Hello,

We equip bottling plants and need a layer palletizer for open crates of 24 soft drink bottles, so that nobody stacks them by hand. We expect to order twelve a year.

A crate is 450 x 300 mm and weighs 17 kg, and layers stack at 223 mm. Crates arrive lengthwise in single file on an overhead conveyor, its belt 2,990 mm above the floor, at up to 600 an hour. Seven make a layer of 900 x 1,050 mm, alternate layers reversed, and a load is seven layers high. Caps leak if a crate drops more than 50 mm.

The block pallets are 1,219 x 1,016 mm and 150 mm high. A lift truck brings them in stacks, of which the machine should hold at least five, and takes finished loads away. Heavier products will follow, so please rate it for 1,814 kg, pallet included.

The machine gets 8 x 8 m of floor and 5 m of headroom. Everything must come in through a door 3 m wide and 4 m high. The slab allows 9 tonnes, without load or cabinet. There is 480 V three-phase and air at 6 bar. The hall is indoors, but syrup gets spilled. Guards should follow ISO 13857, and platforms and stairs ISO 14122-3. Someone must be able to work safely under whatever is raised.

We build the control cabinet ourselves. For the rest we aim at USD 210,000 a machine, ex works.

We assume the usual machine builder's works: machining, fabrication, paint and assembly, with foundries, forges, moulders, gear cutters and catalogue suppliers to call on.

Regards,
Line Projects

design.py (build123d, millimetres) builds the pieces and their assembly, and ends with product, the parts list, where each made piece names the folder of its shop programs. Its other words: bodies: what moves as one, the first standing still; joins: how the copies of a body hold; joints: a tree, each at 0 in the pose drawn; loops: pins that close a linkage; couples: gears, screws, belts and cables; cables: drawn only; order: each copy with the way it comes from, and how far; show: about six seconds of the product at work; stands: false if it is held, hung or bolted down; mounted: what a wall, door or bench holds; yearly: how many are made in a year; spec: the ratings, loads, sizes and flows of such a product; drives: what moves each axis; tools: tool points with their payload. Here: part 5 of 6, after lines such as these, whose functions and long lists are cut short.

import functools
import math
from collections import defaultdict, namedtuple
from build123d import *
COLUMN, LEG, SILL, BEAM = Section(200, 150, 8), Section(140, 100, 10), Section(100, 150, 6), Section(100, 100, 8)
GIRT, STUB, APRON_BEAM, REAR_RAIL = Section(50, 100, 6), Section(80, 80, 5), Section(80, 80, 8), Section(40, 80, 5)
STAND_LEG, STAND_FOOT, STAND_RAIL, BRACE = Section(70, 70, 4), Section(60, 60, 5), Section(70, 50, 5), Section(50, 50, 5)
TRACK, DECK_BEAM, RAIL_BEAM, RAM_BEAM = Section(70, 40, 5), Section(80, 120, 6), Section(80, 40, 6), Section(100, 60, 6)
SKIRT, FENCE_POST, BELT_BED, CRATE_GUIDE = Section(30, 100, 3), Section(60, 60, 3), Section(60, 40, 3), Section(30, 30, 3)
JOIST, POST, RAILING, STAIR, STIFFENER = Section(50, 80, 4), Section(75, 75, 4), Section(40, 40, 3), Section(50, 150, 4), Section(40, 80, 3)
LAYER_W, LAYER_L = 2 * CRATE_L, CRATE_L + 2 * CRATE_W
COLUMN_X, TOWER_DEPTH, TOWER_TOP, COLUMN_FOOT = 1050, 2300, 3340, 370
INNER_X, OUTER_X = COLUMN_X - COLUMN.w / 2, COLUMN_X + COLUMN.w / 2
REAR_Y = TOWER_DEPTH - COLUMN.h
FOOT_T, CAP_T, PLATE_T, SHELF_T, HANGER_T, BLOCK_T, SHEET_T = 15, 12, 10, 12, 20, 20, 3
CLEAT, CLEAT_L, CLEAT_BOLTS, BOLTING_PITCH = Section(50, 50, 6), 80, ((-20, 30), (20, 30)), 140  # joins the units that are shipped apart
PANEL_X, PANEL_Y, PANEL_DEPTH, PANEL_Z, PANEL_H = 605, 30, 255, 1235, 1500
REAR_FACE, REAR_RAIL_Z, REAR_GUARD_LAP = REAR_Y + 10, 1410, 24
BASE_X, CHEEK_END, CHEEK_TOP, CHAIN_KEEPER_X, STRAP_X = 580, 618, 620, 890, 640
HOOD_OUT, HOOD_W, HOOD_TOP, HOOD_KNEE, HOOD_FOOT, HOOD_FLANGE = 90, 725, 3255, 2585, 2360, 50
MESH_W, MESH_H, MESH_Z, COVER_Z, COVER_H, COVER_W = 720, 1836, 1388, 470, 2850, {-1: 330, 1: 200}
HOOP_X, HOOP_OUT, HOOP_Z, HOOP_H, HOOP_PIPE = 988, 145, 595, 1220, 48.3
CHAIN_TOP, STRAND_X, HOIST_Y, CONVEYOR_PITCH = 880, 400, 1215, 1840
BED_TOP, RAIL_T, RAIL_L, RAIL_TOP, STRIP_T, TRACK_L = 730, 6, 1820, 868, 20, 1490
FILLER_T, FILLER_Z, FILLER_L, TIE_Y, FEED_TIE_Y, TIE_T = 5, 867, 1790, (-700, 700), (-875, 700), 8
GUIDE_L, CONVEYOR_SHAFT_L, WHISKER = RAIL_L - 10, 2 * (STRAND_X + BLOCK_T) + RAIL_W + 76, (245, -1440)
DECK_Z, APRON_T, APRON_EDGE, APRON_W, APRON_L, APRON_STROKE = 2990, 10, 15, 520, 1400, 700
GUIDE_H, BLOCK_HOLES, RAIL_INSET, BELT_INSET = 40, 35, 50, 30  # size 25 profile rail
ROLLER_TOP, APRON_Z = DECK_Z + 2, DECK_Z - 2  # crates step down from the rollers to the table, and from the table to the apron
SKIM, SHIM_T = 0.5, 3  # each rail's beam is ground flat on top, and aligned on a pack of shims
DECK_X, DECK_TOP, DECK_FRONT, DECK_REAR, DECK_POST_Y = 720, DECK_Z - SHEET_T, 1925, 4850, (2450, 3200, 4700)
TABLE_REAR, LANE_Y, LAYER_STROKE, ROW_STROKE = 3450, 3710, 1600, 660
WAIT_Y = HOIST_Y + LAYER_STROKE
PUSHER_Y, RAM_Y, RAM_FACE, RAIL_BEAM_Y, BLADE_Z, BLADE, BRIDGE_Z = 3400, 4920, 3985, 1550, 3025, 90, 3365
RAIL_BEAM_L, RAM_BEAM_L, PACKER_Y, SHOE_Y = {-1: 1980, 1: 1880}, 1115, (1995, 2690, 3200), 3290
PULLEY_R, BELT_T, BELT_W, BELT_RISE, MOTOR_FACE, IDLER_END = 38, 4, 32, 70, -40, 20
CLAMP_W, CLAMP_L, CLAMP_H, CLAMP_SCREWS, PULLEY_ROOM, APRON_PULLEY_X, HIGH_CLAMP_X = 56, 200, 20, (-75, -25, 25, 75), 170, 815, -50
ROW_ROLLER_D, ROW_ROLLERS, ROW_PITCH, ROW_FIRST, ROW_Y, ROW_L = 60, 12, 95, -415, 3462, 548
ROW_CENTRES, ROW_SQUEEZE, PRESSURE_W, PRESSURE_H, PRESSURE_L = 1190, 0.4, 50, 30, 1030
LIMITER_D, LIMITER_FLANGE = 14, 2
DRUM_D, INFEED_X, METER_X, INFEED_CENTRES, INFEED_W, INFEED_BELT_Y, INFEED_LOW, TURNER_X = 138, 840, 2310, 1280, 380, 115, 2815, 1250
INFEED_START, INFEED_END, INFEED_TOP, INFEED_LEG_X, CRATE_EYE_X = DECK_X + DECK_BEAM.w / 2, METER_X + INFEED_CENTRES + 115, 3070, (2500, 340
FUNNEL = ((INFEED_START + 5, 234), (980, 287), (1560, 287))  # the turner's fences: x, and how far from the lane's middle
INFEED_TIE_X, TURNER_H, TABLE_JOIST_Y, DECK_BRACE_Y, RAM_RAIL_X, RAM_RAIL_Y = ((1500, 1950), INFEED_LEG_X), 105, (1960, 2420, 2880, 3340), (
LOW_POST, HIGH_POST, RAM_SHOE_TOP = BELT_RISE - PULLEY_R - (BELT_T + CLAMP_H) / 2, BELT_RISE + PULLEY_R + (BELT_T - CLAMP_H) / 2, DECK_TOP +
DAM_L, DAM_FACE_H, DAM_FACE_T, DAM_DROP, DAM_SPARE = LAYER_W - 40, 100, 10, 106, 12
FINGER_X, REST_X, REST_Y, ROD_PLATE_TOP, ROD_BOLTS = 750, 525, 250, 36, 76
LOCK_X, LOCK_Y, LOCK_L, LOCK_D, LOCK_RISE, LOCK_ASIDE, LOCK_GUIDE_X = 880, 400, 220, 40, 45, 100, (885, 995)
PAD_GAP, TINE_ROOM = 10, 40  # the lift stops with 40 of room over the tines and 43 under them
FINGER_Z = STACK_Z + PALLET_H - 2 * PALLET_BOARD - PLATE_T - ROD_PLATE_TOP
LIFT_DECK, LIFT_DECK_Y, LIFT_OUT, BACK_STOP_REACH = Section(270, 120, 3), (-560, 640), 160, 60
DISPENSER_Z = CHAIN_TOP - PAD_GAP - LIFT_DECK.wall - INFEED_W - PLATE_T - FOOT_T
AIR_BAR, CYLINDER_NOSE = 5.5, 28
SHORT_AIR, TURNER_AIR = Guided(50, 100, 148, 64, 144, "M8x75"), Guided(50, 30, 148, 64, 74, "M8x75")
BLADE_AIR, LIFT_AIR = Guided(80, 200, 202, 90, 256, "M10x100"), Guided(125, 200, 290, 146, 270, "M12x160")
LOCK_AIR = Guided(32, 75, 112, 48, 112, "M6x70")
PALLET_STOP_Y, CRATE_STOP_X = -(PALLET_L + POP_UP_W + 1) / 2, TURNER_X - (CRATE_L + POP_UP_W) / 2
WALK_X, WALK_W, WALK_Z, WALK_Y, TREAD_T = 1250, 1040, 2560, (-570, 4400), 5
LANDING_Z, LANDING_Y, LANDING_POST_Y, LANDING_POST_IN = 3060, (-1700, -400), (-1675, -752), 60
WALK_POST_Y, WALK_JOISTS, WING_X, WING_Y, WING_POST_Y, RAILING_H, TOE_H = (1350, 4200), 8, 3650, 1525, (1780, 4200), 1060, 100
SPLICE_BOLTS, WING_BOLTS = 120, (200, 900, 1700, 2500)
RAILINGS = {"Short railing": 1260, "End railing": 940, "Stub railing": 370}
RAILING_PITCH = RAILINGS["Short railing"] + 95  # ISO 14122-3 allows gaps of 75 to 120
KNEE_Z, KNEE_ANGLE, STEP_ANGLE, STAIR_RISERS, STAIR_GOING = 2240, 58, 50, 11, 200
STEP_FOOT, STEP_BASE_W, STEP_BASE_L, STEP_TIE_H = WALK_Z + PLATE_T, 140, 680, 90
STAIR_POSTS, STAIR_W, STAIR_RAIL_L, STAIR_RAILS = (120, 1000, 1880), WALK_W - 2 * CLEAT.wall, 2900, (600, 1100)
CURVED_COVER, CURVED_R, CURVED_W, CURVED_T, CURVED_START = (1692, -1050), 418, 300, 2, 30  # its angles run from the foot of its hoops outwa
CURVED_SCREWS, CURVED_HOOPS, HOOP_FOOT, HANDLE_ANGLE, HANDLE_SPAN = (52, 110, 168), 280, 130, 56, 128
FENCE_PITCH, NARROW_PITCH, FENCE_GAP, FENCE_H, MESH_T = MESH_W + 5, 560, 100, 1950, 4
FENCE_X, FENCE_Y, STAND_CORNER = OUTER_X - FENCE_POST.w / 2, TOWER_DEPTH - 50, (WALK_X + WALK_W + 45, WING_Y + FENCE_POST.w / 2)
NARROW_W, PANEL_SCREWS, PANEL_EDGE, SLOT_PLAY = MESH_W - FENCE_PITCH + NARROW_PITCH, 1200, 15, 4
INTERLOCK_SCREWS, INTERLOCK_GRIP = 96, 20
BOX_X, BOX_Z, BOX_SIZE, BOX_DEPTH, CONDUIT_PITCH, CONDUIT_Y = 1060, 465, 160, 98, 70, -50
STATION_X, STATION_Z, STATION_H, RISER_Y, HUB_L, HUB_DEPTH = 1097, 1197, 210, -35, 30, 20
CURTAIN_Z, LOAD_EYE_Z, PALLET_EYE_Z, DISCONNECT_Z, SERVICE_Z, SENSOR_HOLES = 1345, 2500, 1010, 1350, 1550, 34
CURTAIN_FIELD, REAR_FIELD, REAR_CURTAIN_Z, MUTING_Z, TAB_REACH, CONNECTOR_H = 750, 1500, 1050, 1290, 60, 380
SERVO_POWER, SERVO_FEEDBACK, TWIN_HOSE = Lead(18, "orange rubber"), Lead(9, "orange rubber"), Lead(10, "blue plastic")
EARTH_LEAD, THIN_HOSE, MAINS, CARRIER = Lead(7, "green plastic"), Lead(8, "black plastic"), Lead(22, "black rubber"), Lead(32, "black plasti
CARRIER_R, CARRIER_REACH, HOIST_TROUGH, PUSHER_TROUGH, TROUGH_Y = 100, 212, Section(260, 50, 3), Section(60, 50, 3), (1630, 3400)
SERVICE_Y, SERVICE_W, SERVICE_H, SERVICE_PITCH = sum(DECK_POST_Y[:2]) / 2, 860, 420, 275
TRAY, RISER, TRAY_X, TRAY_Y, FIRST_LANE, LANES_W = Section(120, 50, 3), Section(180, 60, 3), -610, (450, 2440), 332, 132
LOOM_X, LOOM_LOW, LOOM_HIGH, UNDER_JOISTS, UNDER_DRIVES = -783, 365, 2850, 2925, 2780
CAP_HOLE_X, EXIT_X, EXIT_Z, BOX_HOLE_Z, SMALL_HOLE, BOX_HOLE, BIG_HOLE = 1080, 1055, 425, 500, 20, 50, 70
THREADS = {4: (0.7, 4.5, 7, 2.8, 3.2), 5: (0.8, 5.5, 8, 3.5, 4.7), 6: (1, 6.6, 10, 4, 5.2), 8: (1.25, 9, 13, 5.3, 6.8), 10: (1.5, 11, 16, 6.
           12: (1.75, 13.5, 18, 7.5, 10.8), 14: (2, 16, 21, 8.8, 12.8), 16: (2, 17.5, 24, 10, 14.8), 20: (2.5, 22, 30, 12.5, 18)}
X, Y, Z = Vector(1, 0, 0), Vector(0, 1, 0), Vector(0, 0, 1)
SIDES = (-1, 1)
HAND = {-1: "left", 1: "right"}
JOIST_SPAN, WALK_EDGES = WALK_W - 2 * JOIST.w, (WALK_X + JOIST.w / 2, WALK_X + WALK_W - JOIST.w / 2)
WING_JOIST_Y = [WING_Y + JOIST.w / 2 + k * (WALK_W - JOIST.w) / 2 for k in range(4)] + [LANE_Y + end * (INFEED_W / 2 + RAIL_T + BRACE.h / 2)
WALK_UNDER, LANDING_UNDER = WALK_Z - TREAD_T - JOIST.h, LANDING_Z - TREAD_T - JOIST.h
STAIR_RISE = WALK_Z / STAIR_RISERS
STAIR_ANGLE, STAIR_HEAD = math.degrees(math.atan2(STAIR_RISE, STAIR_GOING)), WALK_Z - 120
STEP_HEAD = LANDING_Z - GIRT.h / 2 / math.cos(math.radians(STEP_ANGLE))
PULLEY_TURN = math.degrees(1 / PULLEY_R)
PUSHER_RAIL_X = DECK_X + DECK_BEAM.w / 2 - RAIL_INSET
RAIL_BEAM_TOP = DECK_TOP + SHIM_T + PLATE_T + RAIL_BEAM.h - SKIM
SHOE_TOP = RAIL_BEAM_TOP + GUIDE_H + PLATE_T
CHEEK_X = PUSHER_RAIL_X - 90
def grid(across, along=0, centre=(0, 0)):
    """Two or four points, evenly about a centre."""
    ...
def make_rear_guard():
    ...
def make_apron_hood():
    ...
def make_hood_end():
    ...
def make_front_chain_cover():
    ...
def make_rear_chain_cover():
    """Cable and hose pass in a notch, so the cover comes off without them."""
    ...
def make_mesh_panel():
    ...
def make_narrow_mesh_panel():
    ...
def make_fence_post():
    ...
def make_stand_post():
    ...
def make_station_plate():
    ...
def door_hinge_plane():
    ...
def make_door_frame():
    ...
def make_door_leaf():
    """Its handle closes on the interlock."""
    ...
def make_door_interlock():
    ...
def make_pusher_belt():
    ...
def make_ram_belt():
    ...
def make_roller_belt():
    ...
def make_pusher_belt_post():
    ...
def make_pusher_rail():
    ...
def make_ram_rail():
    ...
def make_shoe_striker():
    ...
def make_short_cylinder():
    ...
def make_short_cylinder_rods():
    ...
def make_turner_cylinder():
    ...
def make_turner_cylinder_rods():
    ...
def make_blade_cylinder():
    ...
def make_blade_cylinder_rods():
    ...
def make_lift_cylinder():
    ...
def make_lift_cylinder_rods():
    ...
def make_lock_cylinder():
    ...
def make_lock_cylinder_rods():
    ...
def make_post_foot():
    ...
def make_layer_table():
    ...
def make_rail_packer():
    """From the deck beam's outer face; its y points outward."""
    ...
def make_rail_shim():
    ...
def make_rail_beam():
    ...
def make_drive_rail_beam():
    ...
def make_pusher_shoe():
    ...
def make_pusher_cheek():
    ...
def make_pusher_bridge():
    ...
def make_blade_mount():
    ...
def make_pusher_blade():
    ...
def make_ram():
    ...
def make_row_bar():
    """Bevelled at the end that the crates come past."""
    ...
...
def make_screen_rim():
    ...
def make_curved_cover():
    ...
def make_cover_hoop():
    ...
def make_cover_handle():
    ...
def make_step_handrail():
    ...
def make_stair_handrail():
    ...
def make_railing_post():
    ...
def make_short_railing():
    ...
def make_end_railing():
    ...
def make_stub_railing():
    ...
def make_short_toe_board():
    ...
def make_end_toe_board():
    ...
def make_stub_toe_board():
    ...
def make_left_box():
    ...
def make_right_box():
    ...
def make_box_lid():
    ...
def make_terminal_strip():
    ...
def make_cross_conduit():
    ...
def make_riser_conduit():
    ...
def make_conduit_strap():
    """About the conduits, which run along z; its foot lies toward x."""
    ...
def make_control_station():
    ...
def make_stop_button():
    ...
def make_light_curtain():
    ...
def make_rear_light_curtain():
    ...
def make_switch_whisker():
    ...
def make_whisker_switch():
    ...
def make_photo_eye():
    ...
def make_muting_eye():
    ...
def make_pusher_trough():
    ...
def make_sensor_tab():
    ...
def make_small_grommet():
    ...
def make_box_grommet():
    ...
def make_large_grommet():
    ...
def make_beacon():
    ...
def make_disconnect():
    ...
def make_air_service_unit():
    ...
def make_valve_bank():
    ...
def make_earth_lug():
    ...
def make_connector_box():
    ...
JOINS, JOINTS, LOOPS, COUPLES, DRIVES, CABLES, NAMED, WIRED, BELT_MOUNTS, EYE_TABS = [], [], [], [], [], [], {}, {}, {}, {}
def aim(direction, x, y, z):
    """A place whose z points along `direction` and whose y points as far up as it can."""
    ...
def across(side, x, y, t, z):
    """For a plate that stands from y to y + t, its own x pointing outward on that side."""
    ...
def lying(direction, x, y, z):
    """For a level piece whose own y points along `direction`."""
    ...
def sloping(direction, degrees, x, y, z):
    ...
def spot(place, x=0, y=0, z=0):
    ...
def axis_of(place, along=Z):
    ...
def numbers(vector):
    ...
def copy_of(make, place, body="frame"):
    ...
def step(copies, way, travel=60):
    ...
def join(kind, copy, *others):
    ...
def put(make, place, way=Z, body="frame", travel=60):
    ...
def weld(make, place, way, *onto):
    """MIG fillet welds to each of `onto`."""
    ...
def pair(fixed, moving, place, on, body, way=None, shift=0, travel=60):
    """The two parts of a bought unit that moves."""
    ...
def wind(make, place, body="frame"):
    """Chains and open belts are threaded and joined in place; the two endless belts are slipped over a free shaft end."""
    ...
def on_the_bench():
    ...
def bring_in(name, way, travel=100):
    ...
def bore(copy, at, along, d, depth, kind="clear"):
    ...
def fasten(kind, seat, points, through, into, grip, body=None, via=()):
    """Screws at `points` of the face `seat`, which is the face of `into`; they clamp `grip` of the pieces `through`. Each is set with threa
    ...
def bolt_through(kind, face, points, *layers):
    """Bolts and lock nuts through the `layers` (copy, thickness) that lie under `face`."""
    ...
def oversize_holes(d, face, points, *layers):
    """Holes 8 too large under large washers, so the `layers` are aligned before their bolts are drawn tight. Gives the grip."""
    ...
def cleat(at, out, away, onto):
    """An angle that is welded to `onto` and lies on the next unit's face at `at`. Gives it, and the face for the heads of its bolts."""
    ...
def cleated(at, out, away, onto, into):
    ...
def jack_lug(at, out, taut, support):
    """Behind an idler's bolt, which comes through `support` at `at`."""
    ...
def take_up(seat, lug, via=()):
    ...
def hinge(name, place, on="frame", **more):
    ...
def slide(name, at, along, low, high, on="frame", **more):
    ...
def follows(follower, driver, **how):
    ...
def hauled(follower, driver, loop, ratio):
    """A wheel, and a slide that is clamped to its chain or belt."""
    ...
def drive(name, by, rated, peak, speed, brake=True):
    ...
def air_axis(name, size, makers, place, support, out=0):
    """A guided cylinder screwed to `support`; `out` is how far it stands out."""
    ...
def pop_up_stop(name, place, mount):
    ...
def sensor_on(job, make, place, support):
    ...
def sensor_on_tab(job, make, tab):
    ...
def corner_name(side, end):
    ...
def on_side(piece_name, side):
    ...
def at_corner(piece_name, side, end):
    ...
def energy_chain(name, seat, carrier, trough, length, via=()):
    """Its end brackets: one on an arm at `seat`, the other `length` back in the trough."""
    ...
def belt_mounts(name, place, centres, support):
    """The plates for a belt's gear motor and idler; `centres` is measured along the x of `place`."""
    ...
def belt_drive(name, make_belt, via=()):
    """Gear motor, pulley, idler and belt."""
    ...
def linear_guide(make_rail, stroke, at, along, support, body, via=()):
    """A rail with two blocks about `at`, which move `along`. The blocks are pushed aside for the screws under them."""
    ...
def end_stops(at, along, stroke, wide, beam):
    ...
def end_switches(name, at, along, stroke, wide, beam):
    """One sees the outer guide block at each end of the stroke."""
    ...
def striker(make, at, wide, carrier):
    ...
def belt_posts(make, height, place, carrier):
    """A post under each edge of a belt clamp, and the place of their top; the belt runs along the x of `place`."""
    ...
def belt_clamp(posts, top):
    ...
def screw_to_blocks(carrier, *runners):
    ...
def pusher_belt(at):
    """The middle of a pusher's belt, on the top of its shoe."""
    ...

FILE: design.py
def pusher_belt_mounts(name, at, stroke, beam):
    belt_mounts(name + " motor", pusher_belt(at) * Pos(PULLEY_ROOM, BELT_RISE, 0), -stroke - 2 * PULLEY_ROOM, beam)
    end_stops(at, -Y, stroke, -X, beam)


def row_former():
    rails, holder = [on_side("Roller rail", end) for end in SIDES], NAMED["Pressure plate-1"]
    seat = holder.place * Pos(0, 0, TIE_T)
    motor, wheel, loop = belt_drive("row rollers", make_roller_belt, [Y * -80])
    strip = put(make_pressure_strip, aim(X, *spot(seat, -PRESSURE_L / 2, 0, PRESSURE_W / 2)), [Y * -120, X * 60])
    points = grid(PRESSURE_L - 160) + grid((PRESSURE_L - 160) / 3)
    for point in points:
        bore(strip, spot(seat, *point, PRESSURE_W), Y, LIMITER_D, PRESSURE_W)
        put(make_compression_limiter, seat * Pos(*point), -Y)
    fasten("Bolt M8x60", seat, points, [], holder, PRESSURE_W + LIMITER_FLANGE)  # the limiters' play on these bolts sets the belt against the rollers
    drive(wheel.body, motor, 52, 85, 1050)
    for k in range(ROW_ROLLERS):
        place = aim(Y, ROW_FIRST + k * ROW_PITCH, ROW_Y, ROLLER_TOP - ROW_ROLLER_D / 2)
        axle, shell = pair(make_row_roller_axle, make_row_roller, place, "frame", f"row roller {k + 1}", Z)
        for rail, seat in zip(rails, (place * Rot(0, 180, 0), place * Pos(0, 0, ROW_L))):
            fasten("Bolt M8x20", seat, [(0, 0)], [rail], axle, PLATE_T)
        hinge(shell.body, place * Pos(0, 0, ROW_L / 2))
        follows(shell, wheel, belt=loop, crossed=True)  # the belt is open; the rollers ride on its back and so turn the other way
    table = put(make_layer_table, Pos(0, DECK_FRONT, DECK_TOP))
    for k, y in enumerate(TABLE_JOIST_Y, 1):
        fasten("Button screw M5x10", Pos(0, y, DECK_TOP), grid(1260), [table], NAMED[f"Table joist-{k}"], SHEET_T)


def rail_beam(side, at):
    """Bolted to the deck beam on shims. The left one carries the drive and the stops, the right one the switches and the energy chain."""
    shims = [put(make_rail_shim, lying(X * side, side * INFEED_START, y, DECK_TOP)) for y in PACKER_Y]
    on_the_bench()
    beam = put(make_rail_beam if side > 0 else make_drive_rail_beam, aim(Y, side * DECK_X, RAIL_BEAM_Y, RAIL_BEAM_TOP + SKIM - RAIL_BEAM.h / 2))
    packers = [weld(make_rail_packer, shim.place * Pos(0, 0, SHIM_T), -Z, beam) for shim in shims]
    if side < 0:
        pusher_belt_mounts("layer pusher", at, LAYER_STROKE, beam)
    else:
        end_switches("layer pusher", at, -Y, LAYER_STROKE, X, beam)
        weld(make_pusher_trough, aim(Y, CHEEK_X + BLOCK_T + CARRIER_REACH, TROUGH_Y[0], DECK_TOP + SHIM_T + PLATE_T), Z, *packers)
    bring_in(HAND[side] + " rail beam weldment", Z)
    for shim, packer in zip(shims, packers):
        grip = oversize_holes(10, packer.place * Pos(0, 0, PLATE_T), CLEAT_BOLTS, (packer, PLATE_T), (shim, SHIM_T))
        fasten("Bolt M10x35", shim.place * Pos(0, 0, -CLEAT.wall), CLEAT_BOLTS, [], None, grip + CLEAT.wall, "frame")
    return beam


def pushers():
    name, slides = "layer pusher", [Vector(side * PUSHER_RAIL_X, SHOE_Y, RAIL_BEAM_TOP) for side in SIDES]
    guides = [linear_guide(make_pusher_rail, LAYER_STROKE, at, -Y, rail_beam(side, at), name) for side, at in zip(SIDES, slides)]
    on_the_bench()
    blade_y, blade_top = WAIT_Y + LAYER_L / 2 + 3, BLADE_Z + BLADE
    mount_y = blade_y + 4 + BLADE_AIR.thick
    bridge = put(make_pusher_bridge, aim(X, -CHEEK_X, mount_y + SHELF_T + STUB.w / 2, BRIDGE_Z), body=name)
    mount = weld(make_blade_mount, aim(Y, 0, mount_y, blade_top + BLADE_AIR.stroke + CYLINDER_NOSE), -Y, bridge)
    cheeks = [weld(make_pusher_cheek, aim(X, side * CHEEK_X - BLOCK_T * (side < 0), PUSHER_Y, SHOE_TOP), X * side, bridge) for side in SIDES]
    shoes = [weld(make_pusher_shoe, lying(Y * -side, side * PUSHER_RAIL_X, SHOE_Y, SHOE_TOP - PLATE_T), -Z, cheek) for side, cheek in zip(SIDES, cheeks)]
    posts = belt_posts(make_pusher_belt_post, LOW_POST, pusher_belt(slides[0]), shoes[0])
    striker(make_shoe_striker, slides[0], -X, shoes[0])
    bring_in("pusher weldment", Z)
    for shoe, runners in zip(shoes, guides):
        screw_to_blocks(shoe, *runners)
    clamp = belt_clamp(*posts)
    slide(name, spot(guides[0][0].place), -Y, 0, LAYER_STROKE)
    motor, wheel, loop = belt_drive(name + " motor", make_pusher_belt)
    hauled(wheel, clamp, loop, -PULLEY_TURN)
    drive(name, motor, 1300, 2200, 600)
    trough = NAMED["Pusher trough-1"]
    arm_z = spot(trough.place).Z + PUSHER_TROUGH.wall + 2 * CARRIER_R - FILLER_T / 2
    energy_chain(name, Plane((CHEEK_X + BLOCK_T, SHOE_Y, arm_z), x_dir=Z, z_dir=X).location, cheeks[1], trough, LAYER_STROKE + 30)
    place = Pos(0, mount_y - BLADE_AIR.thick / 2, blade_top + BLADE_AIR.stroke) * Rot(180, 0, 0)
    rods = air_axis("pusher blade", BLADE_AIR, (make_blade_cylinder, make_blade_cylinder_rods), place, mount, BLADE_AIR.stroke)
    blade = put(make_pusher_blade, aim(-X, DAM_L / 2, blade_y, blade_top) * Rot(0, 0, 180), -Y, rods.body, 300)
    fasten("Bolt M10x20", rods.place, grid(90), [blade], rods, 8)

    name, at = "row pusher", Vector(RAM_RAIL_X, RAM_Y, DECK_TOP)
    runners = linear_guide(make_ram_rail, ROW_STROKE, at, -Y, NAMED["Ram beam-1"], name)
    on_the_bench()
    shoe = put(make_pusher_shoe, Pos(RAM_RAIL_X, RAM_Y, RAM_SHOE_TOP - PLATE_T), body=name)
    ram = weld(make_ram, aim(Y, 0, RAM_FACE + REAR_RAIL.w, RAM_SHOE_TOP + REAR_RAIL.h / 2), Z, shoe)
    weld(make_row_bar, Plane((-DAM_L / 2, RAM_FACE + REAR_RAIL.w / 2, BLADE_Z + REAR_RAIL.h / 2), x_dir=-Z, z_dir=X).location, -Y, ram)
    posts = belt_posts(make_pusher_belt_post, LOW_POST, pusher_belt(at), shoe)
    striker(make_shoe_striker, at, -X, shoe)
    bring_in("ram weldment", Z)
    screw_to_blocks(shoe, *runners)
    clamp = belt_clamp(*posts)
    slide(name, spot(runners[0].place), -Y, 0, ROW_STROKE, after={"pusher blade": -BLADE_AIR.stroke})
    motor, wheel, loop = belt_drive(name + " motor", make_ram_belt)
    hauled(wheel, clamp, loop, -PULLEY_TURN)
    drive(name, motor, 1300, 2200, 600)


def infeed():
    """A unit of its own, bolted to the deck beam and the wing. The metering belts hold the queue back; the infeed belts run twice as fast and so pull a crate's length of gap."""
    outside, wing = INFEED_W / 2 + RAIL_T, NAMED["Wing plate-1"]
    sides = [put(make_infeed_side, aim(-Y, INFEED_X, LANE_Y + end * INFEED_W / 2 + RAIL_T * (end > 0), INFEED_LOW)) for end in SIDES]
    mount = weld(make_turner_mount, aim(X, TURNER_X + TURNER_AIR.thick / 2, LANE_Y, DECK_TOP - BELT_BED.h - TURNER_H), -Z, *sides)
    stop_mount = weld(make_turner_mount, aim(X, CRATE_STOP_X + TURNER_AIR.thick / 2, LANE_Y, DECK_TOP - BELT_BED.h), Z, *sides)
    jacks = {}
    for head, tie_x, more in zip((INFEED_X, METER_X), INFEED_TIE_X, ([stop_mount], [])):
        ties = [weld(make_short_strut, aim(Y, x, LANE_Y - INFEED_W / 2, DECK_TOP - BELT_BED.h - BRACE.h / 2), Z, *sides) for x in tie_x]
        for end, side in zip(SIDES, sides):
            weld(make_belt_bed, aim(X, head + 80, LANE_Y + end * INFEED_BELT_Y, DECK_TOP - BELT_BED.h / 2), Z, *ties, *more)
            jacks[head, end] = jack_lug(Vector(head + INFEED_CENTRES, LANE_Y + end * outside, DECK_TOP - DRUM_D / 2), Y * end, X, side)
    for end, side in zip(SIDES, sides):
        cleated(Vector(INFEED_START, LANE_Y + end * outside, DECK_TOP - DECK_BEAM.h / 2), X, Y * end, side, on_side("Deck beam", 1))
        for x in INFEED_LEG_X:
            leg = weld(make_short_strut, Pos(x, LANE_Y + end * (outside + BRACE.h / 2), WALK_Z), Z, side)
            lug, face = cleat(Vector(x, LANE_Y + end * outside, WALK_Z), Z, Y * -end, leg)
            bolt_through("Bolt M10x25", face, CLEAT_BOLTS, (lug, CLEAT.wall), (wing, TREAD_T))
        pan = weld(make_turner_pan, Pos(TURNER_X, LANE_Y, DECK_TOP - FILLER_T * (end > 0)) * Rot(90 - 90 * end, 0, 0), Z, side)
        weld(make_turner_fence, Plane((TURNER_X, LANE_Y, (DECK_TOP + INFEED_TOP) / 2), x_dir=X, z_dir=Y * end).location, Z, pan)
        weld(make_crate_guide, Plane((FUNNEL[-1][0], LANE_Y + end * (INFEED_W - CRATE_GUIDE.h) / 2, INFEED_TOP - CRATE_GUIDE.w / 2), x_dir=Z * -end, z_dir=X).location, Z, side)
    weld(make_tail_guard, Pos(INFEED_END - SHEET_T / 2, LANE_Y, INFEED_LOW + SHEET_T), X, *sides)
    for job, x in zip(("crate at turner", "crate metered"), CRATE_EYE_X):
        sensor_on_tab(job, make_photo_eye, weld(make_sensor_tab, aim(Y, x, LANE_Y - outside - RAIL_T, INFEED_TOP - 40), -Y, sides[0]))
    pop_up_stop("crate stop", lying(-X, CRATE_STOP_X, LANE_Y, DECK_Z - 5 - BLOCK_T), stop_mount)
    top = DECK_Z - 5 - 2 * PLATE_T - TURNER_H
    rods = air_axis("turner lift", TURNER_AIR, (make_turner_cylinder, make_turner_cylinder_rods), lying(-X, TURNER_X, LANE_Y, top), mount)
    adapter = put(make_turner_adapter, Pos(TURNER_X, LANE_Y, top), Z, rods.body, 150)
    fasten("Flat screw M6x16", adapter.place, grid(0, ROD_BOLTS), [adapter], rods, PLATE_T)
    actuator = pair(make_turner_actuator, make_turner_table, adapter.place * Pos(0, 0, PLATE_T), rods.body, "turner", shift=40, travel=150)
    fasten("Cap screw M8x90", actuator[0].place, grid(120, 60), [actuator[0]], adapter, 80)
    table = put(make_turner_disc, actuator[0].place * Pos(0, 0, TURNER_H), Z, "turner")
    fasten("Flat screw M6x16", table.place, grid(BLOCK_HOLES, BLOCK_HOLES), [table], actuator[1], PLATE_T)
    join("glue", put(make_turner_grip, table.place * Pos(0, 0, PLATE_T), Z, "turner"), table)
    hinge("turner", table.place, rods.body, range=[0, 90])
    drive("turner", actuator, 20, 20, 120, False)
    for name, tail_name, makers, x, rating in (("infeed belts", "tail drum", (make_head_drum_stator, make_head_drum), INFEED_X, (38, 60, 730, False)),
                                               ("metering belts", "metering tail drum", (make_metering_drum_stator, make_metering_drum), METER_X, (76, 120, 365))):
        head, tail = (aim(Y, x + run, LANE_Y - INFEED_W / 2, DECK_TOP - DRUM_D / 2) for run in (0, INFEED_CENTRES))
        motor = pair(*makers, head, "frame", name, -Z, travel=180)
        axle, shell = pair(make_tail_drum_axle, make_tail_drum, tail, "frame", tail_name, -Z, travel=180)
        for end, side, seat in zip(SIDES, sides, (Rot(0, 180, 0), Pos(0, 0, INFEED_W))):
            fasten("Bolt M12x25", head * seat, [(0, 0)], [side], motor[0], RAIL_T)
            take_up(*jacks[x, end])
            fasten("Cap screw M12x30", tail * seat, [(0, 0)], [], axle, RAIL_T + PLATE_T)
        hinge(name, head * Pos(0, 0, INFEED_W / 2))
        hinge(tail_name, tail * Pos(0, 0, INFEED_W / 2))
        loops = [wind(make_infeed_belt, aim(-Y, x, LANE_Y + end * INFEED_BELT_Y, DECK_TOP - DRUM_D / 2)) for end in SIDES]
        follows(shell, motor[1], belt=loops[0].name)
        drive(name, motor, *rating)


def dispenser(brace):
    mount_y = WAIT_Y + LIFT_AIR.thick / 2
    mount = weld(make_lift_mount, aim(Y, 0, mount_y, PLATE_T), -Y, put(make_long_foot, Pos(0, mount_y, 0)), brace)
    rods = air_axis("dispenser lift", LIFT_AIR, (make_lift_cylinder, make_lift_cylinder_rods), lying(-Y, 0, WAIT_Y, DISPENSER_Z), mount, LIFT_OUT)
    screwed_on(make_lift_arm, rods.place, "Cap screw M12x30", grid(110), rods, FOOT_T)


def lift_decks():
    """They go in between the feed's rails once these are bolted down."""
    arm, under = NAMED["Lift arm-1"], CHAIN_TOP - PAD_GAP + LIFT_OUT - LIFT_DECK.wall
    for x, _ in grid(STRAND_X):
        on_the_bench()
        seat = Pos(x, WAIT_Y, DISPENSER_Z + LIFT_OUT + FOOT_T)
        deck = put(make_lift_deck, Pos(x, WAIT_Y + sum(LIFT_DECK_Y) / 2, under + LIFT_DECK.wall), body=arm.body)
        post = weld(make_short_strut, seat * Pos(0, 0, PLATE_T), -Z, deck)
        weld(make_lift_deck_rib, aim(Y, x, WAIT_Y + LIFT_DECK_Y[0], under), -Z, deck)
        for end in SIDES:
            weld(make_lift_deck_rib, aim(Y * end, x, WAIT_Y + end * BRACE.h / 2, under), -Z, deck, post)
        foot = weld(make_bolting_plate, seat, -Z, post)
        bring_in(deck.name + " weldment", [Z * 400, Y * 200])
        fasten("Bolt M8x20", seat, grid(BOLTING_PITCH), [foot], arm, PLATE_T, via=[Y * -150, Z * -350])

def fingers():
    for side in SIDES:
        inward = X * -side
        place = aim(inward, side * (FINGER_X - CYLINDER_NOSE - SHORT_AIR.length / 2), WAIT_Y, FINGER_Z)
        rods = air_axis(HAND[side] + " finger", SHORT_AIR, (make_short_cylinder, make_short_cylinder_rods), place, on_side("Cylinder shelf", side), SHORT_AIR.stroke)
        on_the_bench()
        back = put(make_rod_plate, rods.place, body=rods.body)
        weld(make_pallet_finger, lying(inward, *spot(rods.place, y=ROD_PLATE_TOP)), Z, back)
        bring_in(rods.body + " weldment", inward, 500)
        fasten("Bolt M8x20", rods.place, grid(ROD_BOLTS), [back], rods, PLATE_T, via=[inward * 60])


def hoist_locks():
    """For work in the well: four cylinders each draw a pin under the raised carriage, which is then set down on them. Two guides carry each pin."""
    for side in SIDES:
        for end in SIDES:
            out, half, shelf = X * side, LOCK_AIR.thick / 2, at_corner("Lock shelf", side, end)
            place = aim(out, *spot(shelf.place, LOCK_ASIDE, LOCK_L - LOCK_AIR.stroke, SHELF_T + half))
            rods = air_axis(corner_name(side, end) + " hoist lock", LOCK_AIR, (make_lock_cylinder, make_lock_cylinder_rods), place, shelf, LOCK_AIR.stroke)
            on_the_bench()
            link = put(make_lock_link, rods.place, body=rods.body)
            weld(make_lock_pin, aim(-out, *spot(rods.place, LOCK_ASIDE, LOCK_RISE - half)), -out, link)
            bring_in(rods.body + " weldment", out, LOCK_L + 20)
            fasten("Bolt M8x20", rods.place, grid(ROD_BOLTS), [link], rods, PLATE_T)


def floor_post(make, x, y, turn=0):
    return weld(make, Pos(x, y, PLATE_T), Z, put(make_post_foot, Pos(x, y, 0) * Rot(0, 0, turn)))


def beam_on_posts(make, x, side, start, post_y):
    """Each post is bolted on by a splice plate on that side."""
    posts = [floor_post(make_walk_post, x - side * (POST.w - JOIST.w) / 2, y) for y in post_y]
    splices = [weld(make_post_splice, aim(X * side, x + side * JOIST.w / 2, y, WALK_UNDER), X * side, post) for y, post in zip(post_y, posts)]
    beam = put(make, aim(Y, x, start, WALK_UNDER + JOIST.h / 2))
    for splice in splices:
        bolt_through("Bolt M10x70", splice.place * Pos(0, JOIST.h / 2, CLEAT.wall), grid(SPLICE_BOLTS), (splice, CLEAT.wall), (beam, JOIST.w))
    return beam


def joist(y, under, *onto, make=make_walk_joist):
    return weld(make, aim(X, WALK_X + JOIST.w, y, under + JOIST.h / 2), Z, *onto)


def walkway():
    """Walkway and wing are two weldments, bolted beam to beam."""
    beams = [beam_on_posts(make, x, -side, WALK_Y[0], WALK_POST_Y) for make, x, side in zip((make_walk_beam, make_outer_walk_beam), WALK_EDGES, SIDES)]
    for k in range(WALK_JOISTS):
        joist(WALK_Y[0] + JOIST.w / 2 + k * (WALK_Y[1] - WALK_Y[0] - JOIST.w) / (WALK_JOISTS - 1), WALK_UNDER, *beams, make=make_walk_joist if k else make_front_joist)
    middle, near = WALK_UNDER + JOIST.h / 2, WALK_X + WALK_W
    wing_beams = put(make_inner_wing_beam, aim(Y, near + JOIST.w / 2, WING_Y, middle), X), beam_on_posts(make_wing_beam, WING_X - JOIST.w / 2, 1, WING_Y, WING_POST_Y)
    for _, y in grid(0, SPLICE_BOLTS, (0, WALK_POST_Y[1])):
        bore(wing_beams[0], Vector(near, y, middle), X, 24, JOIST.wall + 2)  # clears the splice's nuts
    bolt_through("Bolt M12x120", aim(X, near + JOIST.w, WING_Y, middle), [(y, 0) for y in WING_BOLTS], (wing_beams[0], JOIST.w), (beams[1], JOIST.w))
    joists = [weld(make_wing_joist, aim(X, near + JOIST.w, y, middle), Z, *wing_beams) for y in WING_JOIST_Y]
    for make, y in ((make_front_walk_plate, WALK_Y[0]), (make_walk_plate, sum(WALK_Y) / 2)):
        weld(make, Pos(WALK_X, y, WALK_Z - TREAD_T), Z, *beams)
    weld(make_wing_plate, Pos(near, WING_Y, WALK_Z - TREAD_T), Z, *wing_beams, *joists)


def landing():
    """One weldment with its posts and its step, bolted to the walkway's end."""
    middle, beams, knees, hangers, bases = WALK_X + WALK_W / 2, [], [], [], []
    for side, x in zip(SIDES, WALK_EDGES):
        post_x = middle + side * (WALK_W / 2 - LANDING_POST_IN)
        posts = [floor_post(make_landing_post, post_x, y) for y in LANDING_POST_Y]
        knees.append(weld(make_knee_brace, sloping(X * -side, KNEE_ANGLE, post_x - side * POST.w / 2, LANDING_POST_Y[side < 0], KNEE_Z), -Y, posts[side < 0]))
        bases.append(put(make_step_base, lying(Y * -side, middle + side * (WALK_W - STEP_BASE_W) / 2, WALK_Y[0] + STEP_BASE_L / 2, WALK_Z)))
        bolt_through("Bolt M10x35", bases[-1].place * Pos(0, 0, PLATE_T), grid(0, 460, (45, 0)), (bases[-1], PLATE_T), (NAMED["Front walk plate-1"], TREAD_T))
        hangers.append(weld(make_walk_hanger, Pos(x, WALK_Y[0] + BRACE.h / 2, STEP_FOOT), Z, bases[-1]))
        beams.append(weld(make_landing_beam, aim(Y, x, LANDING_Y[0], LANDING_UNDER + JOIST.h / 2), Z, hangers[-1], *posts))
    for _, y in grid(0, 460, (0, sum(LANDING_Y) / 2)):
        bore(beams[0], Vector(WALK_X, y, LANDING_UNDER + JOIST.h / 2), X, 14, JOIST.wall + 2)
    tie = weld(make_step_tie, aim(-Y, middle, WALK_Y[0], STEP_FOOT), -Y, *bases)
    bolt_through("Bolt M10x70", aim(-Y, middle, WALK_Y[0] - CLEAT.wall, WALK_UNDER + JOIST.h / 2), [(0, 0), *grid(WALK_W - 160)], (tie, CLEAT.wall), (NAMED["Front joist-1"], JOIST.w))
    weld(make_riser_plate, aim(-Y, WALK_X + JOIST.w, WALK_Y[0] + BRACE.h / 2, STEP_FOOT), Z, *hangers)
    joists = [joist(y, LANDING_UNDER, *beams, *braces) for y, braces in zip((*LANDING_POST_Y, LANDING_Y[1] - JOIST.w / 2), (knees[1:], knees[:1], []))]
    floor = weld(make_landing_plate, Pos(WALK_X, LANDING_Y[0], LANDING_Z - TREAD_T), Z, *beams, *joists)
    run, tread_y, tread_z = (STEP_HEAD - STEP_FOOT) / math.tan(math.radians(STEP_ANGLE)), LANDING_Y[1] + 135, (WALK_Z + LANDING_Z) / 2
    stringers = [weld(make_step_stringer, sloping(-Y, STEP_ANGLE, x, LANDING_Y[1] + run, STEP_FOOT), Y, base, beam) for x, base, beam in zip(WALK_EDGES, bases, beams)]
    on_the_bench()
    step_tread = put(make_stair_tread, lying(X, middle, tread_y, tread_z - SHEET_T / 2))
    ends = [weld(make_tread_end, aim(X, middle + side * JOIST_SPAN / 2 - CLEAT.wall * (side > 0), tread_y, tread_z), X * side, step_tread) for side in SIDES]
    bring_in("landing step", Y, 300)
    for side, x, end, stringer, base in zip(SIDES, WALK_EDGES, ends, stringers, bases):
        face = aim(-X, x - GIRT.w / 2 - CLEAT.wall * (side > 0), tread_y + 55, tread_z - 35)
        bolt_through("Bolt M10x70", face, grid(60), *[(stringer, GIRT.w), (end, CLEAT.wall)][::-side])
        screen = weld(make_step_screen, aim(X, x, LANDING_Y[1], LANDING_Z), Z, floor, stringer)
        weld(make_screen_rim, aim(X, x + (SHEET_T if side > 0 else -BLOCK_T), LANDING_Y[1], LANDING_Z), Z, screen, floor)
        weld(make_step_handrail, aim(X, middle + side * (WALK_W / 2 - 80), LANDING_Y[1], LANDING_Z), Z, floor, base)


def stair():
    """A weldment of its own, bolted to the wing's outer edge; it ends in the fenced operator's stand"""
    slope, middle = math.tan(math.radians(STAIR_ANGLE)), WING_Y + WALK_W / 2
    feet = [put(make_long_foot, Pos(WING_X + (STAIR_HEAD - PLATE_T) / slope, middle + side * (STAIR_W - STAIR.w) / 2, 0)) for side in SIDES]
    stringers = [weld(make_stair_stringer, sloping(-X, STAIR_ANGLE, *spot(foot.place, z=PLATE_T)), X, foot) for foot in feet]
    for side, stringer in zip(SIDES, stringers):
        lug, face = cleat(Vector(WING_X, middle + side * (STAIR_W / 2 - STAIR.w), WALK_UNDER + JOIST.h / 2), X, Y * -side, stringer)
        bolt_through("Bolt M10x70", face, CLEAT_BOLTS, (lug, CLEAT.wall), (NAMED["Wing beam-1"], JOIST.w))
        posts = [weld(make_short_railing, Pos(WING_X + run, middle + side * (STAIR_W + RAILING.h) / 2, STAIR_HEAD - run * slope - 90), Y * side, stringer) for run in STAIR_POSTS]
        for rise in STAIR_RAILS:
            place = sloping(-X, STAIR_ANGLE, WING_X + STAIR_POSTS[1], middle + side * (STAIR_W - RAILING.h) / 2, STAIR_HEAD - STAIR_POSTS[1] * slope + rise)
            weld(make_stair_handrail, place * Pos(0, 0, -STAIR_RAIL_L / 2), Y * -side, *posts)
    for k in range(1, STAIR_RISERS):
        stair_tread = weld(make_stair_tread, Pos(WING_X + (k - 0.4) * STAIR_GOING, middle, WALK_Z - k * STAIR_RISE - SHEET_T / 2), X, *stringers)
        join("glue", put(make_tread_grip, stair_tread.place * Pos(25, 0, SHEET_T / 2)), stair_tread)


def railings():
    """Top rail, knee rail and toe board. They leave the infeed's lane open, where the turner's pans close the floor and the supply conveyor comes in"""
    (inner, outer), far, rear = WALK_EDGES, WING_X - JOIST.w / 2, WALK_Y[1] - JOIST.w / 2
    front, back, wing, high = (NAMED[name + " plate-1"] for name in ("Front walk", "Walk", "Wing", "Landing"))
    short, end, stub = (make_short_railing, make_short_toe_board), (make_end_railing, make_end_toe_board), (make_stub_railing, make_stub_toe_board)
    for (make, make_toe), start, along, floors in ((short, (inner, PUSHER_Y, WALK_Z), -Y, (back, back)),
                                                   (short, (inner, PUSHER_Y - RAILING_PITCH, WALK_Z), -Y, (back, front)),
                                                   (stub, (inner, PUSHER_Y - 2 * RAILING_PITCH, WALK_Z), -Y, (front, front)),
                                                   (stub, (inner, WALK_Y[1] - RAILINGS["Stub railing"], WALK_Z), Y, (back, back)),
                                                   (end, (inner + 60, rear, WALK_Z), X, (back, back)),
                                                   (short, (outer + 60, rear, WALK_Z), X, (wing, wing)),
                                                   (stub, (far, WALK_Y[1], WALK_Z), -Y, (wing, wing)),
                                                   (short, (WING_X - 5, WING_Y + RAILING.w / 2, WALK_Z), -X, (wing, wing)),
                                                   (short, (outer, WING_Y - 80, WALK_Z), -Y, (front, front)),
                                                   (end, (outer, LANDING_Y[1] - 290, LANDING_Z), -Y, (high, high)),
                                                   (end, (outer - 55, LANDING_Y[0] + RAILING.h / 2, LANDING_Z), -X, (high, high))):
        start, pitch, aside = Vector(start), (RAILINGS[make.piece] - RAILING.w) / (len(floors) - 1), Z.cross(along)
        posts = [weld(make_railing_post, Pos(start + along * (RAILING.w / 2 + k * pitch)), Z, floor) for k, floor in enumerate(floors)]
        weld(make, aim(along, *(start + Z * (RAILING_H + RAILING.h / 2))), Z, *posts)
        weld(make, aim(along, *(start + Z * RAILING_H / 2 + aside * RAILING.w)), Z, *posts)
        weld(make_toe, aim(-aside, *(start - aside * RAILING.w / 2)), Z, *posts)


def curved_cover():
    """Stands under the top rail of the landing's inner railing, in place of knee rail and toe board, and bulges toward the tower."""
    floor, x = NAMED["Landing plate-1"], WALK_EDGES[0] + 115
    start = Vector(x, LANDING_Y[1] + 5 - RAILINGS["Short railing"], LANDING_Z)
    posts = [weld(make_railing_post, Pos(start + Y * (reach - RAILING.w / 2)), Z, floor) for reach in (RAILING.w, RAILINGS["Stub railing"], RAILINGS["Short railing"])]
    weld(make_short_railing, aim(Y, *(start + Z * (RAILING_H + RAILING.h / 2))), Z, *posts)
    weld(make_stub_railing, aim(Y, *(start + Z * RAILING_H / 2 - X * RAILING.w)), -X, *posts[:2])
    weld(make_stub_toe_board, aim(X, *(start + X * RAILING.w / 2)), X, *posts[:2])
    axis = Pos(*CURVED_COVER, LANDING_Z + CURVED_R)

    def round_it(degrees, y=0):
        """On the hoops' outer face, z pointing outward."""
        return axis * Rot(0, 180 + degrees, 0) * Pos(0, y, CURVED_R)

    hoops = [put(make_cover_hoop, axis * Pos(0, end * CURVED_HOOPS / 2, 0), X, travel=400) for end in SIDES]
    for hoop in hoops:
        bolt_through("Bolt M10x35", hoop.place * Pos(HOOP_FOOT / 2, 0, TIE_T - CURVED_R), grid(HOOP_FOOT - 50), (hoop, TIE_T), (floor, TREAD_T))
    cover = put(make_curved_cover, axis * Rot(0, CURVED_START, 0), -X)
    for end, hoop in zip(SIDES, hoops):
        for degrees in CURVED_SCREWS:
            fasten("Button screw M6x12", round_it(degrees, end * (CURVED_HOOPS / 2 - 8)), [(0, 0)], [cover], hoop, CURVED_T)
    handle = put(make_cover_handle, round_it(HANDLE_ANGLE) * Pos(0, 0, CURVED_T), axis_of(round_it(HANDLE_ANGLE)))
    fasten("Button screw M6x12", handle.place * Rot(180, 0, 0), grid(0, HANDLE_SPAN), [], handle, CURVED_T)
    for point in grid(0, HANDLE_SPAN):
        bore(cover, spot(handle.place, *point), -axis_of(handle.place), THREADS[6][1], CURVED_T)


def fence(out, floor_z, posts, makers):
    """Panels and doors on the `out` faces of `posts` (copy, x, y). A door is given by its name."""
    for first, second, make in zip(posts, posts[1:], makers):
        ends = [Vector(x, y, floor_z + FENCE_GAP + MESH_H / 2) + out * FENCE_POST.w / 2 for _, x, y in (first, second)]
        place, reach = aim(out, *(ends[0] + ends[1]) / 2), (ends[1] - ends[0]).length / 2 - 17.5
        held_by = (first[0], second[0]) if axis_of(place, X).dot(ends[1] - ends[0]) > 0 else (second[0], first[0])
        panel = pair(make_door_frame, make_door_leaf, place, "frame", make)[0] if isinstance(make, str) else put(make, place, out, travel=20)
        for side, post in zip(SIDES, held_by):
            fasten("Button screw M5x10", place, grid(0, PANEL_SCREWS, (side * reach, 0)), [], post, MESH_T)
        if isinstance(make, str):
            WIRED[make] = put(make_door_interlock, place * Pos(reach, 0, MESH_T), axis_of(place, X), travel=35)
            fasten("Cap screw M5x30", place, grid(0, INTERLOCK_SCREWS, (reach, 0)), [WIRED[make], panel], held_by[1], INTERLOCK_GRIP + MESH_T)
            hinge(make, place * door_hinge_plane().location, range=[-90, 0], holds_by="hand")


def stop_station(job, place, post):
    mount = weld(make_station_plate, place, axis_of(place), post)
    face = place * Pos(0, 0, RAIL_T)
    WIRED[job], _ = step([copy_of(make_control_station, face), copy_of(make_stop_button, face * Pos(0, 55, 77))], axis_of(face))
    fasten("Cap screw M6x70", face, grid(0, STATION_H - 24), [WIRED[job]], mount, 60)


def dispenser_fence():
    """Shuts in the dispenser and the well's rear. A light curtain closes the end where the stack comes in; the door leads to the valves."""
    for side in SIDES:
        x, last = side * FENCE_X, FENCE_Y + 3 * FENCE_PITCH + FENCE_POST.h / 2
        posts = [(on_side("Rear column", side), x, FENCE_Y)] + [(floor_post(make_fence_post, x, y, 90), x, y) for y in (FENCE_Y + k * FENCE_PITCH for k in (1, 2, 3))]
        fence(X * side, 0, posts, (make_mesh_panel, "dispenser door" if side < 0 else make_mesh_panel, make_mesh_panel))
        WIRED[HAND[side] + " rear curtain"] = screwed_on(make_rear_light_curtain, aim(Y, x - side * 10, last, REAR_CURTAIN_Z), "Button screw M5x10", grid(0, REAR_FIELD + 70), posts[-1][0], 4)
        if side < 0:
            stop_station("dispenser station", aim(-X, x - 19, last + 50, STATION_Z), posts[-1][0])


def operator_stand():
    """The stair ends here. The walkway and the top deck are reached only through the interlocked door."""
    x, y = STAND_CORNER
    far, rear = x + FENCE_PITCH + NARROW_PITCH, y + FENCE_PITCH + 2 * NARROW_PITCH
    places = [(x, y), (x, y + FENCE_PITCH), (x, rear - NARROW_PITCH), (x, rear), (x + FENCE_PITCH, rear), (far, rear), (far, rear - FENCE_PITCH)]
    posts = [(weld(make_stand_post, Pos(*place, WALK_Z), Z, NAMED["Wing plate-1"]), *place) for place in places]
    fence(X, WALK_Z, posts[:4], ("deck door", make_narrow_mesh_panel, make_narrow_mesh_panel))
    fence(Y, WALK_Z, posts[3:6], (make_mesh_panel, make_narrow_mesh_panel))
    fence(X, WALK_Z, posts[5:], (make_mesh_panel,))
    for job, (post, x, y) in (("operator station", posts[6]), ("deck station", posts[3])):
        stop_station(job, aim(-X, x - FENCE_POST.w / 2, y - 40, WALK_Z + STATION_Z), post)


def screwed_on(make, place, kind, points, support, grip, via=()):
    copy = put(make, place, [axis_of(place) * 20, *via], support.body)
    fasten(kind, place, points, [copy], support, grip, via=via)
    return copy


def guards():
    guard = put(make_rear_guard, aim(-Y, 0, REAR_FACE, REAR_RAIL_Z + REAR_RAIL.h / 2 - REAR_GUARD_LAP), -Y, travel=5)
    for beam, drop in ((NAMED["Rear rail-1"], -26), (NAMED["Rear header-1"], 20)):
        seat, points = aim(-Y, 0, REAR_FACE, spot(beam.place).Z - drop), [(0, 0), *grid(1640)]
        for point in points:
            bore(guard, spot(seat, *point, SHEET_T), Y, 6.5, SHEET_T)  # wide, since the screws stand far apart
        fasten("Button screw M5x10", seat, points, [], beam, SHEET_T)


def side_guards():
    for side in SIDES:
        out, x = X * side, side * OUTER_X
        sill, girt, top = on_side("Side sill", side), at_corner("Side girt", side, -1), on_side("Top beam", side)
        for end in SIDES:
            cover = put(make_rear_chain_cover if end > 0 else make_front_chain_cover, aim(X, x - SHEET_T * (side < 0), HOIST_Y + end * (HOOD_W + 2 * SHEET_T), COVER_Z), out, travel=40)
            for beam in (sill, girt, top):
                fasten("Button screw M6x12", aim(out, x, spot(cover.place).Y + end * COVER_W[end] / 2, spot(beam.place).Z), grid(COVER_W[end] - 60), [cover], beam, SHEET_T)
            y = HOIST_Y + end * HOOD_W / 2
            panel = put(make_mesh_panel, aim(out, x, y, MESH_Z), out, travel=40)
            for beam, way in ((sill, -1), (girt, 1)):
                fasten("Button screw M6x12", panel.place, grid(MESH_W - 100, 0, (0, way * (MESH_H / 2 - 22))), [panel], beam, MESH_T)
            on_the_bench()
            hood = put(make_apron_hood, lying(Y * side, x + side * SHEET_T / 2, y, HOOD_FOOT))
            weld(make_hood_end, across(side, OUTER_X + SHEET_T / 2, HOIST_Y + end * HOOD_W - SHEET_T * (end < 0), SHEET_T, HOOD_FOOT), Y * end, hood)
            bring_in(corner_name(side, end) + " hood", out, 150)
            for beam, z in ((girt, HOOD_FOOT - 30), (top, HOOD_TOP + 30)):
                fasten("Button screw M6x12", aim(out, x, y, z), grid(HOOD_W - 225), [hood], beam, SHEET_T)


def front_column(side):
    return NAMED[f"{HAND[side].capitalize()} column-1"]


PANEL_EYES = (" load", make_photo_eye, LOAD_EYE_Z), (" muting", make_muting_eye, MUTING_Z)


def front_controls():
    boxes = {}
    on_the_bench()
    reach = BOX_X - BOX_SIZE / 2 - HUB_L + HUB_DEPTH
    boxes[-1] = put(make_left_box, aim(-Y, -BOX_X, 0, BOX_Z))
    step([copy_of(make_cross_conduit, aim(X, -reach, CONDUIT_Y, BOX_Z + way * CONDUIT_PITCH / 2)) for way in SIDES], X)
    straps = [put(make_conduit_strap, aim(X, side * STRAP_X, CONDUIT_Y, BOX_Z), X, travel=2 * reach) for side in SIDES]
    boxes[1] = put(make_right_box, aim(-Y, BOX_X, 0, BOX_Z), X)
    bring_in("conduit run", -Y)
    for side, strap in zip(SIDES, straps):
        box, column = boxes[side], front_column(side)
        fasten("Bolt M8x60", aim(-Y, side * STRAP_X, (COLUMN.h - SILL.w) / 2, BOX_Z), [(-side * 32, 0)], [strap], NAMED["Cross sill-1"], 40)
        strip = put(make_terminal_strip, box.place * Pos(0, -25, 3), -Y, travel=BOX_DEPTH)
        fasten("Cap screw M6x20", box.place * Pos(0, -25, 0), grid(110), [strip, box], column, 8)
        bore(column, spot(box.place, y=BOX_HOLE_Z - BOX_Z), Y, BOX_HOLE, COLUMN.wall + 2)
        join("press", put(make_box_grommet, box.place * Pos(0, BOX_HOLE_Z - BOX_Z, 3), -Y, travel=BOX_DEPTH + 10), box)
        screwed_on(make_box_lid, box.place * Pos(0, 0, BOX_DEPTH), "Button screw M5x16", grid(BOX_SIZE - 16, BOX_SIZE - 16), box, SHEET_T)
        put(make_riser_conduit, Pos(side * STATION_X, RISER_Y, BOX_Z + BOX_SIZE / 2 + HUB_L - HUB_DEPTH))
        place = aim(-Y, side * STATION_X, 0, STATION_Z)
        station, _ = step([copy_of(make_control_station, place), copy_of(make_stop_button, place * Pos(0, 55, 77))], Z)
        fasten("Cap screw M6x70", place, grid(0, STATION_H - 24), [station], column, 60)
        curtain = put(make_light_curtain, aim(-Y, side * HOOP_X, 0, CURTAIN_Z), X * -side, travel=150)
        fasten("Button screw M6x12", curtain.place, grid(0, CURTAIN_FIELD + 70), [], column, 4)
        for job, make, z in PANEL_EYES:
            eye = WIRED[HAND[side] + job] = put(make, aim(X * -side, side * PANEL_X, PANEL_Y + PANEL_DEPTH - 40, z), X * -side)
            fasten("Cap screw M4x30", eye.place * Pos(0, 0, -SHEET_T), grid(SENSOR_HOLES), [eye, on_side("Panel return", side)], None, 18 + SHEET_T, via=[Z * 40, Y * 100])


def controls():
    for job, column, side, y in (("pallet in", NAMED["Rear column-1"], -1, TOWER_DEPTH - COLUMN.h / 2), ("pallet out", front_column(1), 1, COLUMN.h / 2)):
        sensor_on(job, make_photo_eye, aim(X * -side, side * INNER_X, y, PALLET_EYE_Z), column)
    screwed_on(make_disconnect, aim(-X, -OUTER_X, COLUMN.h / 2, DISCONNECT_Z), "Bolt M8x12", grid(0, 268), front_column(-1), 4)
    screwed_on(make_beacon, Pos(HOOP_X, 55, TOWER_TOP + RAIL_T), "Button screw M6x12", grid(0, 44), at_corner("Column cap", 1, -1), 6)
    board = NAMED["Service plate-1"]
    for k, make, ears in ((-1, make_valve_bank, 268), (0, make_air_service_unit, 208), (1, make_connector_box, 268)):
        screwed_on(make, board.place * Pos(k * SERVICE_PITCH, SERVICE_H / 2, PLATE_T), "Bolt M8x12", grid(ears), board, 4)
    screwed_on(make_earth_lug, board.place * Pos(SERVICE_PITCH - 180, 40, PLATE_T), "Bolt M8x12", [(0, 0)], board, 2)
    switch, _ = step([copy_of(make_whisker_switch, Pos(*WHISKER, FILLER_Z)), copy_of(make_switch_whisker, Pos(*WHISKER, FILLER_Z + 10))], -Z, 220)
    fasten("Button screw M5x16", switch.place, grid(52), [NAMED["Switch plate-1"]], switch, FILLER_T)


# ---------------------------------------------------------------- cables and hoses

# Cables and hoses are tied to the trays and the nearest tubes; the ties are left out
LANES = defaultdict(float)


def laid(lead, body, start, *legs):
    """A cable's way on one body, bent at 3.5 diameters. A leg is a point, or an axis and the place on it where the leg ends."""
    points = [start]
    for leg in legs:
        point = leg if isinstance(leg, Vector) else points[-1] + leg[0] * (leg[1] - points[-1].dot(leg[0]))
        if (point - points[-1]).length > 0.1:
            points.append(point)
    moves = [b - a for a, b in zip(points, points[1:])]
    marks = [(start, moves[0])]
    for corner, a, b in zip(points[1:], moves, moves[1:]):
        room = [move.length * (0.95 if move is moves[0] or move is moves[-1] else 0.48) for move in (a, b)]
        back = min(3.5 * lead.d * math.tan(math.radians(a.get_angle(b)) / 2), *room)
        if back > 0.1:
            marks += [(corner - a.normalized() * back, a), (corner + b.normalized() * back, b)]
    return [[body, numbers(point), numbers(way.normalized())] for point, way in (*marks, (points[-1], moves[-1]))]


def cable(lead, name, terminal, *legs, loop_to=None):
    """From `terminal` on the copy or the job `name`. If that moves a little, the cable hangs in a short loop to the frame and goes on along `loop_to`."""
    copy = WIRED.get(name) or NAMED[name]
    through = laid(lead, copy.body, spot(copy.place, *terminal), *legs) + (laid(lead, "frame", *loop_to) if loop_to else [])
    CABLES.append({"d": lead.d, "finish": lead.finish, "through": through})


def round_the_bend(chain, across=0, out=0):
    """The way through an energy chain."""
    (moving, fixed), radius, centre = WIRED[chain], CARRIER_R + out, CARRIER.d / 2 - CARRIER_R
    marks = (moving, 30, centre + radius, Y), (moving, 30 + radius, centre, -Z), (moving, 30, centre - radius, -Y), (fixed, 30, CARRIER.d / 2 - out, -Y)
    return [[end.body, numbers(spot(end.place, across, y, z)), numbers(axis_of(end.place, way))] for end, y, z, way in marks]


def carried(lead, name, terminal, legs, chain, across, out, *onward):
    """A cable that goes through an energy chain, at its place `across` and `out` in it."""
    copy, (moving, fixed), half, back = WIRED.get(name) or NAMED[name], WIRED[chain], CARRIER.d / 2, -75 - 2 * out - across
    through = laid(lead, copy.body, spot(copy.place, *terminal), *legs, spot(moving.place, across, back, half + out), spot(moving.place, across, 0, half + out))
    through[1:] = [[moving.body, *mark[1:]] for mark in through[1:]]
    through += round_the_bend(chain, across, out) + laid(lead, "frame", spot(fixed.place, across, 0, half - out), spot(fixed.place, across, back, half - out), *onward)
    CABLES.append({"d": lead.d, "finish": lead.finish, "through": through})


def lane(loom, lead, width=math.inf):
    """The next free place across a loom; past its `width` a second layer begins."""
    if LANES[loom] < width < LANES[loom] + lead.d + 2:
        LANES[loom] = width
    LANES[loom] += lead.d + 2
    return LANES[loom] - lead.d / 2

def riser(lead, up, x=LOOM_X, z=LOOM_HIGH):
    """The last legs: along the upper or lower riser tray to the valve bank or the connector box."""
    end, half = (1, 60) if lead is TWIN_HOSE else (-1, CONNECTOR_H / 2)
    layer, offset = divmod(lane((end, up), lead, LANES_W), LANES_W)
    return (Y, SERVICE_Y + end * (FIRST_LANE - offset)), *[(Z, z + 10 * layer)] * (up > 0), (X, x - 22 * layer), (Z, SERVICE_Z + SERVICE_H / 2 + up * half)


def along_the_tray(lead, z=EXIT_Z):
    offset = lane("tray", lead)
    x, y = TRAY_X - TRAY.w / 2 + TRAY.wall + offset, 320 - offset
    return (Z, z), (Y, y), *[Vector(-850, y, EXIT_Z)] * (z > EXIT_Z), (X, x), (Y, 480), Vector(x, 700, LOOM_LOW), *riser(lead, -1)


def under_the_deck(lead):
    return (Z, UNDER_JOISTS), *riser(lead, 1)


def along_the_infeed(lead):
    offset = lane("infeed", lead)
    return (Y, LANE_Y - INFEED_W / 2 - 2 * RAIL_T), (Z, INFEED_LOW + offset), (X, INFEED_START + 70 + offset), (Y, PUSHER_Y), *under_the_deck(lead)


def over_the_top(lead, side):
    offset = lane(("top beam", side), lead)
    return (Z, TOWER_TOP - 70 + offset), (X, side * (OUTER_X - BEAM.w - 8)), (Y, REAR_Y - 50), (X, side * (INNER_X - offset)), (Y, TOWER_DEPTH + 30), *under_the_deck(lead)


def round_the_column(lead, side, z):
    """Out through the notch of the rear chain cover."""
    return (Y, REAR_Y - 75), Vector(side * (OUTER_X + 14), REAR_Y - 10, z), (Y, TOWER_DEPTH + 14), (X, side * (INNER_X - 40 - lane(("column", side), lead))), (Z, UNDER_DRIVES), *riser(lead, 1)


def down_the_column(side, k, tier=0):
    """Inside a front column to terminal k of its junction box."""
    return (X, side * (BOX_X + 8 * k)), (Z, BOX_HOLE_Z + 10 * tier), (Y, -25 - 10 * tier), (Z, BOX_Z - 7)


def bushed_hole(wall, place, d=SMALL_HOLE, via=()):
    bore(wall, spot(place), -axis_of(place), d, COLUMN.wall + 2)
    join("press", put(make_small_grommet if d == SMALL_HOLE else make_large_grommet, place, [axis_of(place) * 10, *via]), wall)
